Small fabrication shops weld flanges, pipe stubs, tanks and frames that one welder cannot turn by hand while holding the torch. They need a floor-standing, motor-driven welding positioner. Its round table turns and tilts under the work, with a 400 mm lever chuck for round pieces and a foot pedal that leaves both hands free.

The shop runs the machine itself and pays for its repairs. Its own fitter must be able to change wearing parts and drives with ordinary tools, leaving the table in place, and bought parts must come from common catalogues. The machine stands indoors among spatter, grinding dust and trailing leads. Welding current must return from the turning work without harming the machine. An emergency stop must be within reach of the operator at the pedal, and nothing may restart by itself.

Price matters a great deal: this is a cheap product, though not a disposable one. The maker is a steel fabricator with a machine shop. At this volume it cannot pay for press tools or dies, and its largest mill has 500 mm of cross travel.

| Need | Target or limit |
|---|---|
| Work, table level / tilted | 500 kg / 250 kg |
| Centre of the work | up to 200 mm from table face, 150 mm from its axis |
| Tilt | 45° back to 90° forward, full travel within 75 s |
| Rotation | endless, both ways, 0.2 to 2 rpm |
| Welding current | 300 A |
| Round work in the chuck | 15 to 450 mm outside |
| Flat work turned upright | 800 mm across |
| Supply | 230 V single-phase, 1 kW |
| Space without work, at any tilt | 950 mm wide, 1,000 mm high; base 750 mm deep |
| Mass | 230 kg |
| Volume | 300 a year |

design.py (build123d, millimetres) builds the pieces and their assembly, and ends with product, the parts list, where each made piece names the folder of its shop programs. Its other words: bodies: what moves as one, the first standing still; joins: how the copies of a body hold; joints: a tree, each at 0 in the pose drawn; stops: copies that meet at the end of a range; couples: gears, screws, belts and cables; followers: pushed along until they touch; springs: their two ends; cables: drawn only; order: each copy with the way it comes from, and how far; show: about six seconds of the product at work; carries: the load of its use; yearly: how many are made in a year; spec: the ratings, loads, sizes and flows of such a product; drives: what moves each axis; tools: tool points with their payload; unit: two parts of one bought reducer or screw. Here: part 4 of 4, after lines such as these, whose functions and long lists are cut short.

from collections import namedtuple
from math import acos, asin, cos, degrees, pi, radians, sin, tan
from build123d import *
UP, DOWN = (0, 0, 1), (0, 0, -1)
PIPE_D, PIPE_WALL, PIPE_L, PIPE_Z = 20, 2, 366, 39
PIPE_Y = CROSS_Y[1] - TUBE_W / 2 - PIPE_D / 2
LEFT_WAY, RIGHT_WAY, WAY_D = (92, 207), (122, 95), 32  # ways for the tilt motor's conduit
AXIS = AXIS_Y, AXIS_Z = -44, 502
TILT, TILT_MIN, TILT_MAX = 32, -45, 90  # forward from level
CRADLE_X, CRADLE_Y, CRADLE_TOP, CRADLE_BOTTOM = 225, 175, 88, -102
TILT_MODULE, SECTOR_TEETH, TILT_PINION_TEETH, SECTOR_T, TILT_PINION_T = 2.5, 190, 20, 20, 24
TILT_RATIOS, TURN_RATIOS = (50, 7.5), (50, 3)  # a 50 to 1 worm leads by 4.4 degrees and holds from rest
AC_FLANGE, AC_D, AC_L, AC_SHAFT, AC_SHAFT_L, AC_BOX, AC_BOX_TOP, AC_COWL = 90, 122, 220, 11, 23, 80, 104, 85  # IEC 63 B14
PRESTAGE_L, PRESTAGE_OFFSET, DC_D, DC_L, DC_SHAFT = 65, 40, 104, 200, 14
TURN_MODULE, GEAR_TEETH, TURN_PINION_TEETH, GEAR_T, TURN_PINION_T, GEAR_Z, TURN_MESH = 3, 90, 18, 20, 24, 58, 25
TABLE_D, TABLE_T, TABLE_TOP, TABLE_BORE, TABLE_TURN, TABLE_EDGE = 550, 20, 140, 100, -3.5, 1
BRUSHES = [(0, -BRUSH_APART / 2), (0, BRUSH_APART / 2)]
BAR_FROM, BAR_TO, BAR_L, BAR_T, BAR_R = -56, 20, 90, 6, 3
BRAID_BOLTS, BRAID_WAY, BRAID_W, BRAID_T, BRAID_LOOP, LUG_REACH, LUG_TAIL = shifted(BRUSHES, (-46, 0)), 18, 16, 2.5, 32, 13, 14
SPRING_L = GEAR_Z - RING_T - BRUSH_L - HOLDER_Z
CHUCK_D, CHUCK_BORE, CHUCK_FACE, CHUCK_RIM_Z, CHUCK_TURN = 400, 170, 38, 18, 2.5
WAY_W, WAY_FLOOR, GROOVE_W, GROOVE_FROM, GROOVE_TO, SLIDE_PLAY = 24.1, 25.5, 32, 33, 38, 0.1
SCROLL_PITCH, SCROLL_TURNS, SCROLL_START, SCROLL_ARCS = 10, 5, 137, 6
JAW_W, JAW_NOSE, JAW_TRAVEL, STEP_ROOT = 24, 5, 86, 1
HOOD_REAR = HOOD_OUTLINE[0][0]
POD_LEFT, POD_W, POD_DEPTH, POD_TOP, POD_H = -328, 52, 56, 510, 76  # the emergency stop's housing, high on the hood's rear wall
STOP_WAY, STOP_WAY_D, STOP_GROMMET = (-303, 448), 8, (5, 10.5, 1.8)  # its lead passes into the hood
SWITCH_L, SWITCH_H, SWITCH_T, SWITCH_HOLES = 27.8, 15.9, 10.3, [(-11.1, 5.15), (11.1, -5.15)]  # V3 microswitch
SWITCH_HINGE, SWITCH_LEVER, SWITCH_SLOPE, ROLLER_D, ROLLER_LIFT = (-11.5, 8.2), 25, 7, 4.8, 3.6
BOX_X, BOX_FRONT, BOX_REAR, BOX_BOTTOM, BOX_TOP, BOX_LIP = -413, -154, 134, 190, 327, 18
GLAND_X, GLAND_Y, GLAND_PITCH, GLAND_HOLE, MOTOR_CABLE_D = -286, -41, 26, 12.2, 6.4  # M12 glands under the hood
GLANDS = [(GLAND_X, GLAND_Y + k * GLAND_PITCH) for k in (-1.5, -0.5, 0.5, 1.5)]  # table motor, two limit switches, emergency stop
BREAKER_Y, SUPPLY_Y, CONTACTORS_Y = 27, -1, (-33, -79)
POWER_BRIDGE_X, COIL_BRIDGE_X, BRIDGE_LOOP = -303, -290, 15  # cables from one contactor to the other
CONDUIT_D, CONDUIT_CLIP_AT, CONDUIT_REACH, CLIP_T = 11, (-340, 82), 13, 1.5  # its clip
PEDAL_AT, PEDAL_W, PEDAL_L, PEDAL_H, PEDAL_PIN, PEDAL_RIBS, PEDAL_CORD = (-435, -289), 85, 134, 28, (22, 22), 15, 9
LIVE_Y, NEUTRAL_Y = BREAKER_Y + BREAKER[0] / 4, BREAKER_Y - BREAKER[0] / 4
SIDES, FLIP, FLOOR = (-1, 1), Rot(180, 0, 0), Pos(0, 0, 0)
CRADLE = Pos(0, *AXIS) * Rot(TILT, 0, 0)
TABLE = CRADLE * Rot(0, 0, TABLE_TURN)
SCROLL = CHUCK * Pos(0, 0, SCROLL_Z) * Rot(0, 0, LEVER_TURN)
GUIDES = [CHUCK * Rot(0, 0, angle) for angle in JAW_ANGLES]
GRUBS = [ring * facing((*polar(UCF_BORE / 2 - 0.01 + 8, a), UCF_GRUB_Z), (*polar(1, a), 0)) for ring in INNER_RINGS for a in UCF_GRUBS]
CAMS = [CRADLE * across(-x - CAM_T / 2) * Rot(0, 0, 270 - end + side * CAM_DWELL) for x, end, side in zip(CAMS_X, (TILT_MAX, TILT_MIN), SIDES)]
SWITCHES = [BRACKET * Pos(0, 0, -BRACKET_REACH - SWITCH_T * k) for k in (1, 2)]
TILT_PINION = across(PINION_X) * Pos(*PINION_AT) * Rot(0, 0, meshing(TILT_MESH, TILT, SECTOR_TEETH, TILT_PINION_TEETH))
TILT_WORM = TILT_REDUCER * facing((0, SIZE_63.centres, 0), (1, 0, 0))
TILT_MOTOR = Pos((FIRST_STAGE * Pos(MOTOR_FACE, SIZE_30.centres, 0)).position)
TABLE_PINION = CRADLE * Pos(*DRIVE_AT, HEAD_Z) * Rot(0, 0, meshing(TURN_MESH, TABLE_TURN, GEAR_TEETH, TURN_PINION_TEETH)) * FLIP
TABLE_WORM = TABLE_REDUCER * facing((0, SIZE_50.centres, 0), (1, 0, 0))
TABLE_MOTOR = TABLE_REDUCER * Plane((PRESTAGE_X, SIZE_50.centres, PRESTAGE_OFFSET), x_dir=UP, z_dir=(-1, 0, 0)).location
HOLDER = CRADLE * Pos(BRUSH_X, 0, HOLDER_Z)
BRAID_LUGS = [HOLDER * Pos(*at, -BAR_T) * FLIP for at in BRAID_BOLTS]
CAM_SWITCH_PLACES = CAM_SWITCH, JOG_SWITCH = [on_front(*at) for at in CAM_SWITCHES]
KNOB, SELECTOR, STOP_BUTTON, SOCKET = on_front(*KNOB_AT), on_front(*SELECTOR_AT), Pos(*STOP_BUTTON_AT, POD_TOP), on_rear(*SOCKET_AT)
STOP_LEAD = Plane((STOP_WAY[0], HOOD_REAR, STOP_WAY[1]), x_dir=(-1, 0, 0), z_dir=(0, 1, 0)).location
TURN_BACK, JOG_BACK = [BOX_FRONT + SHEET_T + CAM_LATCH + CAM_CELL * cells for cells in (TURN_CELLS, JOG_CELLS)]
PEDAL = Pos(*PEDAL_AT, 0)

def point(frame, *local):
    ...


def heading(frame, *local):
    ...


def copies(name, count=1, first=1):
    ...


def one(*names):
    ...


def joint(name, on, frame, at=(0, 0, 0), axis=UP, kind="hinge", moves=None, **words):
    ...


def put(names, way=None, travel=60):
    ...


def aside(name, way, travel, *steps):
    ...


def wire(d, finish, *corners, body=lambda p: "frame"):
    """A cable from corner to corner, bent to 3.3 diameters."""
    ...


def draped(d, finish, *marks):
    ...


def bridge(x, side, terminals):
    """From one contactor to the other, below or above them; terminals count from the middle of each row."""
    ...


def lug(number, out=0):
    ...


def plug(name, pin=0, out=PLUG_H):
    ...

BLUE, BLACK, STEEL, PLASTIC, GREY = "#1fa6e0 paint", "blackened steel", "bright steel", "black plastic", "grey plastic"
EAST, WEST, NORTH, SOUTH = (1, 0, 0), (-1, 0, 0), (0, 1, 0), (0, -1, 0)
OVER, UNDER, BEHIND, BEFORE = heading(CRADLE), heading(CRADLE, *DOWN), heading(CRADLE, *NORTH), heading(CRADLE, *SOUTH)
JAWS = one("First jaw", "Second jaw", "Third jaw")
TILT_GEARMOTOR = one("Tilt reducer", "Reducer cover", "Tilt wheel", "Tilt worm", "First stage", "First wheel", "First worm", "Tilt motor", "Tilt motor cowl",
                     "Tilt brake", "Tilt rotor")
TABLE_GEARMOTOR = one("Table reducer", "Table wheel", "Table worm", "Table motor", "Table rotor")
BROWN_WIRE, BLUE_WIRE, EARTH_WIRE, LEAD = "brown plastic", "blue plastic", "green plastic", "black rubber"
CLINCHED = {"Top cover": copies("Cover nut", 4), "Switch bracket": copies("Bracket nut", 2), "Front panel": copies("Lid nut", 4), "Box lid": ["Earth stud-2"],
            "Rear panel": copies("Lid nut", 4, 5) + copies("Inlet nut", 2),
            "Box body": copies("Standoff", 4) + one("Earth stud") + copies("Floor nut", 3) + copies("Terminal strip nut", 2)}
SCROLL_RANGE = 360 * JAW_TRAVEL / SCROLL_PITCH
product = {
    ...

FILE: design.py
    "joins": [  # frame and cradle are MIG-welded, hood and box TIG-welded
        *[[f"Foot-{k}", f"Rail-{(k + 1) // 2}", "weld"] for k in (1, 2, 3, 4)],
        *[[f"Rail-{k}", other, "weld"] for k, plate in ((1, "Left plate-1"), (2, "Right plate-1")) for other in [f"Pad-{k}", plate] + copies("Cross tube", 2)],
        *[[tie, plate, "weld"] for tie in copies("Tie tube", 2) for plate in one("Left plate", "Right plate")],
        ["Conduit pipe-1", "Cross tube-2", "weld"], ["Stop pin-1", "Right plate-1", "weld"],  # the pin is plug-welded from outside and dressed flush
        *[[plate, end, "weld"] for plate in one("Deck", "Web", "Saddle") for end in one("Left end", "Right end")],
        *[[plate, other, "weld"] for plate in one("Deck", "Saddle") for other in one("Web", "Spindle housing")],
        ["Hood face-1", "Hood-1", "weld"], ["Stop pod-1", "Hood face-1", "weld"], ["Front panel-1", "Box body-1", "weld"], ["Rear panel-1", "Box body-1", "weld"],
        ["Bush housing-1", "Right plate-1", "press"], ["Bush-1", "Bush housing-1", "press"], ["Oiler-1", "Chuck body-1", "press"],
        ["Cable bush-1", "Left trunnion-1", "press"],
        *[[part, "Spindle housing-1", "press"] for part in one("Upper cup", "Lower cup", "Spindle seal")],
        *[[cone, "Spindle-1", "press"] for cone in one("Upper cone", "Lower cone")],
        *[[dowel, plate, "press"] for k, plate in ((1, "Left plate-1"), (3, "Right plate-1")) for dowel in copies("Pivot dowel", 2, k)],
        *[[dowel, "Right end-1", "press"] for dowel in copies("Sector dowel", 2)],
        *[[dowel, "Sector-1", "press"] for dowel in copies("Stop dowel", 2)],
        *[[part, sheet + "-1", "press"] for sheet, parts in CLINCHED.items() for part in parts],
        *[[device, "Mounting rail-1", "snap"] for device in one("Breaker", "Power supply") + copies("Contactor", 2)],
    ],
    "joints": [
        joint("tilt", "frame", CRADLE, axis=EAST, moves="cradle", range=[TILT_MIN - TILT, TILT_MAX - TILT]),
        joint("rotation", "cradle", TABLE, moves="table"),
        joint("tilt pinion", "frame", TILT_PINION), joint("tilt worm", "frame", TILT_WORM), joint("tilt rotor", "frame", TILT_MOTOR),
        joint("table pinion", "cradle", TABLE_PINION, axis=DOWN), joint("table worm", "cradle", TABLE_WORM), joint("table rotor", "cradle", TABLE_MOTOR),
        # The spiral leads by 0.6 degrees and holds the grip. Wound on past their range, the jaws come out to be reversed
        joint("scroll", "table", SCROLL, axis=DOWN, range=[0, SCROLL_RANGE]),
        *[joint(f"jaw {k}", "table", GUIDES[k - 1], (CHUCK_D / 3, 0, GROOVE_FROM), EAST, "slide", range=[0, JAW_TRAVEL]) for k in (1, 2, 3)],
        *[joint(f"limit lever {k}", "frame", SWITCHES[k - 1], (*SWITCH_HINGE, SWITCH_T / 2), DOWN, range=[0, 6.8]) for k in (1, 2)],
        *[joint(name, "frame", at, range=[-45, 45]) for name, at in zip(("rotation switch", "tilt switch"), CAM_SWITCH_PLACES)],
        joint("speed knob", "frame", KNOB, range=[-150, 150]),
        joint("start selector", "frame", SELECTOR, range=[-90, 0]),
        joint("stop button", "frame", STOP_BUTTON, axis=DOWN, kind="slide", range=[0, 5]),
        joint("pedal", "frame", PEDAL, (0, *PEDAL_PIN), EAST, range=[0, 4]),
    ],
    "couples": [
        {"follows": "tilt pinion", "drive": "tilt", "ratio": -SECTOR_TEETH / TILT_PINION_TEETH, "between": one("Tilt pinion", "Sector")},
        {"follows": "tilt worm", "drive": "tilt pinion", "ratio": TILT_RATIOS[0], "between": one("Tilt worm", "Tilt wheel"), "unit": True},
        {"follows": "tilt rotor", "drive": "tilt worm", "ratio": TILT_RATIOS[1], "between": one("First worm", "First wheel"), "unit": True},
        {"follows": "table pinion", "drive": "rotation", "ratio": -GEAR_TEETH / TURN_PINION_TEETH, "between": one("Table pinion", "Table gear")},
        {"follows": "table worm", "drive": "table pinion", "ratio": TURN_RATIOS[0], "between": one("Table worm", "Table wheel"), "unit": True},
        {"follows": "table rotor", "drive": "table worm", "ratio": TURN_RATIOS[1], "between": one("Table rotor", "Table worm"), "unit": True},
        *[{"follows": f"jaw {k}", "drive": "scroll", "ratio": SCROLL_PITCH / 360, "between": [JAWS[k - 1], "Scroll-1"]} for k in (1, 2, 3)],
    ],
    "followers": [{"joint": f"limit lever {k}", "between": [f"Limit lever-{k}", f"Limit cam-{k}"], "toward": -1} for k in (1, 2)],

    "stops": [{"joint": "scroll", "at": 0, "between": JAWS[:2]}],
    "springs": [{"copy": f"Brush spring-{k + 1}", "from": ["cradle", point(HOLDER, *at, 0)], "to": ["cradle", point(HOLDER, *at, SPRING_L)]} for k, at in enumerate(BRUSHES)],
    "drives": [
        # The tilt motor gives 0.85 N m, and 1.8 times that when it stalls, through 375 x 9.5 at 41 %. Stalled, it puts 230 N m on the 063 reducer,
        # which is rated for that, 580 MPa on the hardened teeth and 175 MPa on the pinion's key. The drive's current limit sets the rotation's peak.
        {"joint": "tilt", "by": one("Tilt motor", "Tilt rotor"), "rated": 1200, "peak": 2200, "speed": 2.27, "brake": True},
        {"joint": "rotation", "by": one("Table motor", "Table rotor"), "rated": 370, "peak": 550, "speed": 12},
    ],
    # Load chart: 500 kg with the table level, 250 kg when it tilts; the work's centre lies within 200 of the table's face and 150 of its axis.
    # That asks 990 N m of the tilt and 370 N m of the rotation.
    "tools": [{"on": "Table-1", "at": point(TABLE, 0, 0, TABLE_TOP), "payload_kg": 500}],
    "carries": [{"on": one("Table"), "newtons": 4905}],
    # 230 V AC, 10 A: inlet, two-pole breaker, then the 24 V supply and, through the board's line relay, the motor drive and the contactors.
    # 180 V DC, 4 A: motor drive, rotation switch, then the table motor (2.8 A) by the cable through the left trunnion. The knob sets its voltage.
    #     The drive's current limit is set to 1.7 A, which guards the reducer when the table is blocked.
    # 230 V AC, 1.2 A: the two reversing contactors, terminal strip, then the tilt motor by the conduit. The brake's rectifier lies across its main winding.
    #     One pole feeds the main winding and two the start winding. Three cores bridge the line sides, and three the load sides, the start winding's two crossed.
    # 24 V DC, 0.6 A: supply to the relay board. The selector's start latches it, through the stop button and the selector's off contact in series;
    #     either drops all. Its tilt output feeds the tilt switch, and each contactor's coil through its limit switch, the other contactor's NC contact
    #     and its own on-delay; a four-core bridge joins the two. So both never close together, and the braked motor stands before it is reversed.
    # Stop loop, two cores: the board's stop plug, the selector's off contact in one core, then on through the fourth gland and the hood to the stop button.
    # Enable of the motor drive: the pedal's relay and the rotation switch's third pole in series, so the armature is never switched under power.
    # Earth: inlet to the stud; stud to the frame and the terminal strip; strip to the lid and on in both motor cables.
    # Welding return, 300 A: table, spindle, gear, ring, brushes, braids, lugs, bar, stud; each joint is bolted metal to metal.
    "cables": [
        draped(5, LEAD, (point(PEDAL, PEDAL_CORD, PEDAL_L / 2 + 2, 11), NORTH), ((-419, -80, 2.6), NORTH), ((-419, 58, 2.6), NORTH), ((-427, 200, 2.6), NORTH),
               ((-418, 323, 41), (0.2, 0.4, 0.9)), ((-404, 304, 97), (0.2, -0.5, 0.8)), ((-388, 234, 171), (0.1, -0.6, 0.8)), (point(SOCKET, 0, 0, 38), SOUTH)),
        wire(MOTOR_CABLE_D, LEAD, (-366, TURN_BACK, 296), (-366, GLANDS[0][1], 296), (*GLANDS[0], 296), (*GLANDS[0], 372), (-345, AXIS_Y, 425),
             (-345, *AXIS), point(CRADLE, -192, 0, 0),
             point(TABLE_MOTOR, 0, -DC_D - 20, 24 - DC_L), point(TABLE_MOTOR, 0, -DC_D / 2 - 10, 24 - DC_L), body=lambda p: "cradle" if p.X > -CRADLE_X else "frame"),
        wire(CONDUIT_D, LEAD, (-353.7, 82, 199), (-322, 82, 199), (-296, *LEFT_WAY), (-219, *LEFT_WAY), (-219, PIPE_Y, PIPE_Z), (205, PIPE_Y, PIPE_Z), (240, *RIGHT_WAY),
             (283, *RIGHT_WAY), (283, 150, 171), point(TILT_MOTOR, -AC_BOX / 2 - 42, AC_BOX_TOP - 26, -83), point(TILT_MOTOR, -AC_BOX / 2 - 4, AC_BOX_TOP - 26, -83)),
        wire(3, BROWN_WIRE, (-342, 110, 216), (-342, 88, 216), (-303, 56, 205), (-303, LIVE_Y, 205), (-303, LIVE_Y, 219.5)),
        wire(3, BLUE_WIRE, (-328, 110, 216), (-328, 88, 220), (-294, 52, 200), (-303, NEUTRAL_Y, 200), (-303, NEUTRAL_Y, 219.5)),
        wire(3, EARTH_WIRE, (-335, 110, 220), (-335, 98, 220), (-357, 98, 220), (-357, 112, 194.5), (-323, 112, 194.5)),
        wire(3, EARTH_WIRE, (-305, 94, 195.2), (-305, 58, 195.2), (-353.7, 58, 195.2)),
        wire(3, EARTH_WIRE, lug(2), (-276, 112, 196), (-276, 82, 195), lug(3, 5), lug(3)),
        wire(3, EARTH_WIRE, (-370.3, 58, 195.2), (-382, 58, 195.2), (-402, 58, 240), (-402, 58, 323), lug(4, 46), lug(4)),
        wire(3, EARTH_WIRE, (-370.3, 50, 195.2), (-382, 50, 195.2), (-406, 50, 240), (-406, -88, 290), (-370, -88, 296), (-370, TURN_BACK, 296)),
        wire(3, BROWN_WIRE, (-310, LIVE_Y, 300.5), (-310, LIVE_Y, 320), (-310, SUPPLY_Y + 4, 320), (-310, SUPPLY_Y + 4, 305)),
        wire(3, BLUE_WIRE, (-303, NEUTRAL_Y, 300.5), (-303, NEUTRAL_Y, 317), (-303, SUPPLY_Y - 4, 317), (-303, SUPPLY_Y - 4, 305)),
        wire(3, BROWN_WIRE, (-296, LIVE_Y, 300.5), (-296, LIVE_Y, 316), (-318, 55, 316), plug("line", 1, 40), plug("line", 1)),
        wire(3, BROWN_WIRE, plug("line", -1), plug("line", -1, 103), (-381, 12, 306), (-381, 12, 278)),
        wire(3, BLUE_WIRE, (-296, NEUTRAL_Y, 300.5), (-296, NEUTRAL_Y, 312), (-381, 4, 312), (-381, 4, 278)),
        wire(5, GREY, (-381, -6, 278), (-381, -6, 310), (-303, -25, 310), (-303, -25, 289)),
        *[bridge(POWER_BRIDGE_X, s, (-1, 1)) for s in SIDES], bridge(COIL_BRIDGE_X, -1, (-2, -2)),
        wire(4, GREY, (-303, -33, 231), (-303, -33, 197), (-350, -33, 197), (-350, 40, 197), (-392, 40, 197), (-392, 74, 197), (-370.3, 74, 197)),
        wire(4, GREY, (-381, -40, 278), (-381, -40, 302), (-381, TURN_BACK, 302)),
        wire(4, GREY, (-376, BOX_FRONT + 6, 210), (-376, -90, 210), (-376, -90, 271), (-376, -60, 271)),
        wire(4, GREY, (-311, SUPPLY_Y, 215), (-311, SUPPLY_Y, 199), (-316, 50, 206), plug("supply", 0, 38), plug("supply")),
        wire(4, GREY, point(SELECTOR, -5, -15, -45), (-326, -60, 210), (-326, 45, 210), plug("start", 0, 48), plug("start")),
        wire(4, GREY, point(SELECTOR, 5, -15, -45), point(SELECTOR, 5, -15, -70), (-352, -45, 222), (-352, 50, 222), (-352, 50, 283), (GLAND_X, 50, 283),
             (GLAND_X, 50, 310), (*GLANDS[3], 310), (*GLANDS[3], 366), *[(-342, GLANDS[3][1], z) for z in (366, STOP_WAY[1])],  # slack to draw the hood off
             point(STOP_LEAD, 0, 0, GLANDS[3][1] - HOOD_REAR), point(STOP_BUTTON, 5, 15, STOP_WAY[1] - POD_TOP), point(STOP_BUTTON, 5, 15, -45)),
        wire(4, GREY, *[point(SELECTOR, x, y, -40) for x, y in ((5, 20), (5, 36), (-36, 36), (-36, 9))], plug("stop", 0, 68), plug("stop")),
        wire(4, GREY, (-385, 120, 222), (-385, 102, 222), (-355, 102, 238), plug("pedal", 0, 34), plug("pedal")),
        wire(4, GREY, plug("enable"), plug("enable", 0, 72), (-360, -60, 308), (-360, TURN_BACK, 308)),
        wire(4, GREY, (-387, TURN_BACK, 308), (-387, -24, 308), (-387, -24, 278)),
        wire(4, GREY, plug("tilt"), plug("tilt", 0, 64), (-342, JOG_BACK - 5, 302), (-319.5, JOG_BACK - 5, 302)),
        wire(3, GREY, (-302, JOG_BACK, 303), (-302, -95, 303), (-302, -95, 289)),
        *[wire(4, GREY, point(at, SWITCH_L / 2 + 8, 4.5, SWITCH_T / 2), point(at, 45, 4.5, SWITCH_T / 2), point(at, 45, -60, SWITCH_T / 2), (*gland, 365), (*gland, 310),
               (GLAND_X, y, 295), (GLAND_X, y, 289)) for at, gland, y in zip(SWITCHES, GLANDS[2:0:-1], (GLANDS[2][1], -62))],
        *[wire(BRAID_T, "copper", *[point(end, LUG_REACH + BRAID_T / 2, 0, z) for z in (LUG_TAIL, BRAID_LOOP)], point(HOLDER, *at, -BAR_T - BRAID_LOOP),
               point(HOLDER, *at, SPRING_L - 4), body=lambda p: "cradle") for at, end in zip(BRUSHES, BRAID_LUGS)],
    ],
    "order": [
        put(copies("Foot", 4) + copies("Pad", 2)), put(copies("Rail", 2), UP), put(copies("Cross tube", 2), UP), put(one("Conduit pipe"), SOUTH),
        put(one("Left plate", "Right plate"), UP), put(copies("Tie tube", 2), UP, 400), put(one("Stop pin"), WEST),
        put(copies("Pivot dowel", 2), WEST), put(copies("Pivot dowel", 2, 3), EAST),
        *aside("bush", WEST, 60, put(one("Bush housing")), put(one("Bush"), WEST)),
        *aside("cradle", UP, 500,
               put(one("Deck")), put(one("Spindle housing"), UNDER), put(one("Web"), UNDER), put(one("Saddle"), UNDER), put(one("Left end"), WEST),
               put(one("Right end"), EAST),
               *aside("brush holder", UNDER, 180, put(one("Brush holder")), put(copies("Holder insert", 3), UNDER, 20)),
               put(copies("Holder washer", 2), UNDER, 140), put(copies("Holder screw", 2), UNDER, 160),
               # A spanner reaches these hexagon heads under the gear, so the gearmotor can come off below with its pinion.
               put(TABLE_GEARMOTOR, UNDER, 200), put(copies("Table reducer screw", 4), OVER),
               *aside("table shaft", OVER, 160, put(one("Table shaft")), put(["Reducer key-2", "Table pinion key-1"], heading(TABLE_PINION, *EAST))),
               put(["End washer-2"], UNDER), put(["Shaft screw-2"], UNDER, 80),
               # A sleeve backs the upper cone from below while the spindle is pressed in.
               put(one("Upper cup", "Upper cone"), OVER, 100), put(one("Spindle seal"), OVER),
               *aside("spindle", OVER, 220, put(one("Spindle")), put(one("Table gear"), UNDER, 200), put(copies("Gear screw", 6), UNDER, 200),
                      put(one("Contact ring"), UNDER, 180), put(copies("Contact ring screw", 6), OVER, 80)),
               put(one("Lower cup", "Lower cone"), UNDER, 80), put(one("Tab washer"), UNDER), put(one("Locknut"), UNDER), put(one("Spindle cap"), UNDER),
               put(copies("Spindle cap screw", 3), UNDER), put(one("Table pinion"), OVER, 80), put(["End washer-3"], OVER), put(["Shaft screw-3"], OVER, 80),
               *aside("brush gear", UNDER, 180, put(one("Brush bar")), put(one("Return stud"), UNDER), put(one("Stud nut"), OVER),
                      put(copies("Brush spring", 2), OVER), put(copies("Brush", 2), OVER), put(copies("Braid bolt", 2), OVER),
                      put(copies("Braid lug", 2), UNDER), put(copies("Braid washer", 2), UNDER), put(copies("Braid nut", 2), UNDER)),
               put(copies("Brush bar washer", 3), UNDER, 120), put(copies("Brush bar screw", 3), UNDER, 140),
               put(copies("Sector dowel", 2), EAST), *aside("sector", EAST, 60, put(one("Sector")), put(copies("Stop dowel", 2), EAST)), put(copies("Sector screw", 4), EAST),
               *aside("top cover", OVER, 80, put(one("Top cover")), put(copies("Cover nut", 2), BEHIND, 20), put(copies("Cover nut", 2, 3), BEFORE, 20)),
               put(copies("Top cover screw", 4), OVER),
               *aside("rear cover", UNDER, 200, put(one("Rear cover")), put(one("Stud grommet"), UNDER)),
               put(copies("Rear cover screw", 6), BEHIND), put(copies("Under cover screw", 4), UNDER), put(one("Front cover"), BEFORE),
               put(copies("Front cover screw", 7), BEFORE), put(["Lug washer-1"], UNDER), put(["Lug washer-2"], UNDER), put(one("Lug nut"), UNDER)),
        *aside("left trunnion", WEST, 80, put(one("Left trunnion")), put(one("Cable bush"), EAST, 20)), put(one("Right trunnion"), EAST, 80),
        *[step for k, (side, way) in enumerate((("Left", WEST), ("Right", EAST)), 1) for step in (
            put(copies(f"{side} trunnion screw", 6), way, 130),
            put([f"Pivot housing-{k}", f"Pivot outer ring-{k}", f"Pivot inner ring-{k}"], way, 80),
            put(copies("Pivot washer", 4, 4 * k - 3), way), put(copies("Pivot screw", 4, 4 * k - 3), way, 80))],
        *[put([f"Pivot grub screw-{k}"], heading(at), 20) for k, at in enumerate(GRUBS, 1)],
        *aside("tilt drive", EAST, 100, put(one("Tilt shaft")), put(one("Reducer key", "Pinion key"), heading(TILT_PINION, *EAST)), put(TILT_GEARMOTOR, EAST, 130),
               put(one("End washer"), EAST), put(one("Shaft screw"), EAST), put(one("Reducer pad"), WEST, 100), put(copies("Tilt reducer screw", 4), WEST, 100)),
        # The pinion's hub centres the shaft in the bush before the pad, which floats on its screws, is drawn tight.
        put(one("Tilt pinion"), WEST, 80), put(copies("Reducer pad washer", 4), EAST, 130), put(copies("Reducer pad screw", 4), EAST, 150),
        put(one("Pinion cap"), WEST), put(one("Pinion washer"), WEST), put(one("Pinion screw"), WEST),
        put(["Gear guard-1"], WEST, 80), put(["Gear guard-2"], WEST, 80), put(copies("Gear guard screw", 2), WEST, 80),
        *[step for k, at in enumerate(CAMS, 1) for step in (put([f"Limit cam-{k}"], WEST), put([f"Cam grub screw-{k}"], heading(at, *WEST), 20))],
        *aside("bracket", WEST, 80, put(one("Switch bracket")), put(copies("Bracket nut", 2), EAST, 20)),
        put(copies("Bracket washer", 2), WEST, 80), put(copies("Bracket screw", 2), WEST, 80),
        *[put([f"Limit switch-{k}", f"Limit lever-{k}"], WEST) for k in (1, 2)], put(copies("Limit switch screw", 2), WEST),
        *aside("control box", WEST, 100, put(one("Box body")), put(copies("Standoff", 4), EAST), put(CLINCHED["Box body"][4:], DOWN),
               *aside("front panel", SOUTH, 60, put(one("Front panel")), put(copies("Lid nut", 2), DOWN, 20), put(copies("Lid nut", 2, 3), EAST, 20)),
               *aside("rear panel", NORTH, 60, put(one("Rear panel")), put(copies("Lid nut", 2, 5), DOWN, 20), put(copies("Lid nut", 2, 7), EAST, 20),
                      put(copies("Inlet nut", 2), SOUTH, 20)),
               put(one("Conduit grommet"), EAST), put(copies("Gland", len(GLANDS)), UP), put(copies("Gland nut", len(GLANDS)), DOWN, 20)),
        put(copies("Box screw", 4), WEST, 160), put(one("Mounting rail"), WEST, 160), put(copies("Mounting rail screw", 2), WEST, 160),
        put(["Earth terminal-4"], WEST, 160), put(one("Earth screw"), WEST, 160),
        put(one("Cam switch", "Jog switch"), NORTH, 30), put(one("Cam switch frame", "Jog switch frame"), SOUTH), put(copies("Cam switch screw", 8), SOUTH),
        put(one("Cam switch dial", "Jog switch dial"), SOUTH), put(one("Cam switch handle", "Jog switch handle"), SOUTH),
        put(one("Potentiometer"), NORTH, 30), put(one("Potentiometer nut"), SOUTH), put(one("Speed knob", "Knob cap"), SOUTH),
        put(one("Selector bezel", "Selector handle"), SOUTH), put(one("Selector nut"), NORTH, 30), put(one("Selector contacts"), NORTH, 30),
        *[put([terminal], UP) for terminal in copies("Earth terminal", 3)], put(one("Earth nut"), UP),
        put(one("Relay board"), WEST, 160), put(copies("Board screw", 4), WEST, 160),
        put(one("Breaker", "Power supply") + copies("Contactor", 2), WEST, 160), put(one("Terminal strip", "Motor drive", "Conduit clip"), UP, 150),
        put(copies("Terminal strip screw", 2) + copies("Motor drive screw", 2) + one("Conduit clip screw"), UP, 150),
        put(one("Mains inlet"), NORTH), put(copies("Inlet screw", 2), NORTH),
        put(one("Pedal socket"), SOUTH, 30), put(one("Pedal socket nut"), NORTH),
        *aside("lid", WEST, 160, put(one("Box lid")), put(["Earth stud-2"], UP), put(["Earth terminal-5"], DOWN, 20), put(["Earth nut-2"], DOWN, 20)),
        put(copies("Lid top screw", 4), UP), put(copies("Lid side screw", 4), WEST),
        *aside("hood", WEST, 100, put(one("Hood")), put(one("Hood face"), NORTH, 200), put(one("Stop pod"), NORTH), put(one("Hood grommet"), SOUTH, 20),
               put(one("Stop button collar", "Stop button head"), UP), put(one("Stop button nut"), DOWN, 80), put(one("Stop button contacts"), DOWN, 80)),
        put(copies("Hood washer", 4), WEST, 100), put(copies("Hood screw", 4), WEST, 110),
        put(one("Table"), OVER), put(copies("Table screw", 6), OVER),
        *aside("chuck", OVER, 60, put(one("Chuck body")), put(one("Oiler"), OVER),
               *[put([name], heading(guide, *EAST), 210) for name, guide in zip(JAWS, GUIDES)],
               put(one("Scroll"), UNDER), put(one("Retainer"), UNDER), put(copies("Retainer screw", 6), UNDER), put(copies("Lever", 2), UNDER), put(copies("Lever screw", 4), UNDER)),
        put(copies("Chuck screw", 3), OVER, 80), put(one("Pedal base", "Pedal treadle"), SOUTH), put(one("Pedal plug"), NORTH),
    ],
    "show": [
        {"move": {"scroll": 720}, "seconds": 1},
        {"move": {"tilt switch": 45, "tilt": -TILT}, "seconds": 1},
        {"move": {"tilt switch": -45, "tilt": TILT_MAX - TILT}, "seconds": 1.5},
        {"move": {"tilt switch": 0, "rotation switch": 45, "pedal": 4, "rotation": 360}, "seconds": 2, "steady": True},
        {"move": {"pedal": 0, "tilt": 0}, "seconds": 1},
    ],
    "spec": {"size": [830, None, 780], "grams": 196100, "volts": 230, "watts": 1000,
             "loads": [{"joint": "tilt", "newton_metres": 1000}, {"joint": "rotation", "newton_metres": 370}, {"joint": "scroll", "newtons": 250},
                       {"on": "Stop pod-1", "newtons": 250, "way": list(DOWN), "at": point(STOP_BUTTON)}]},  # a palm strikes the emergency stop
}
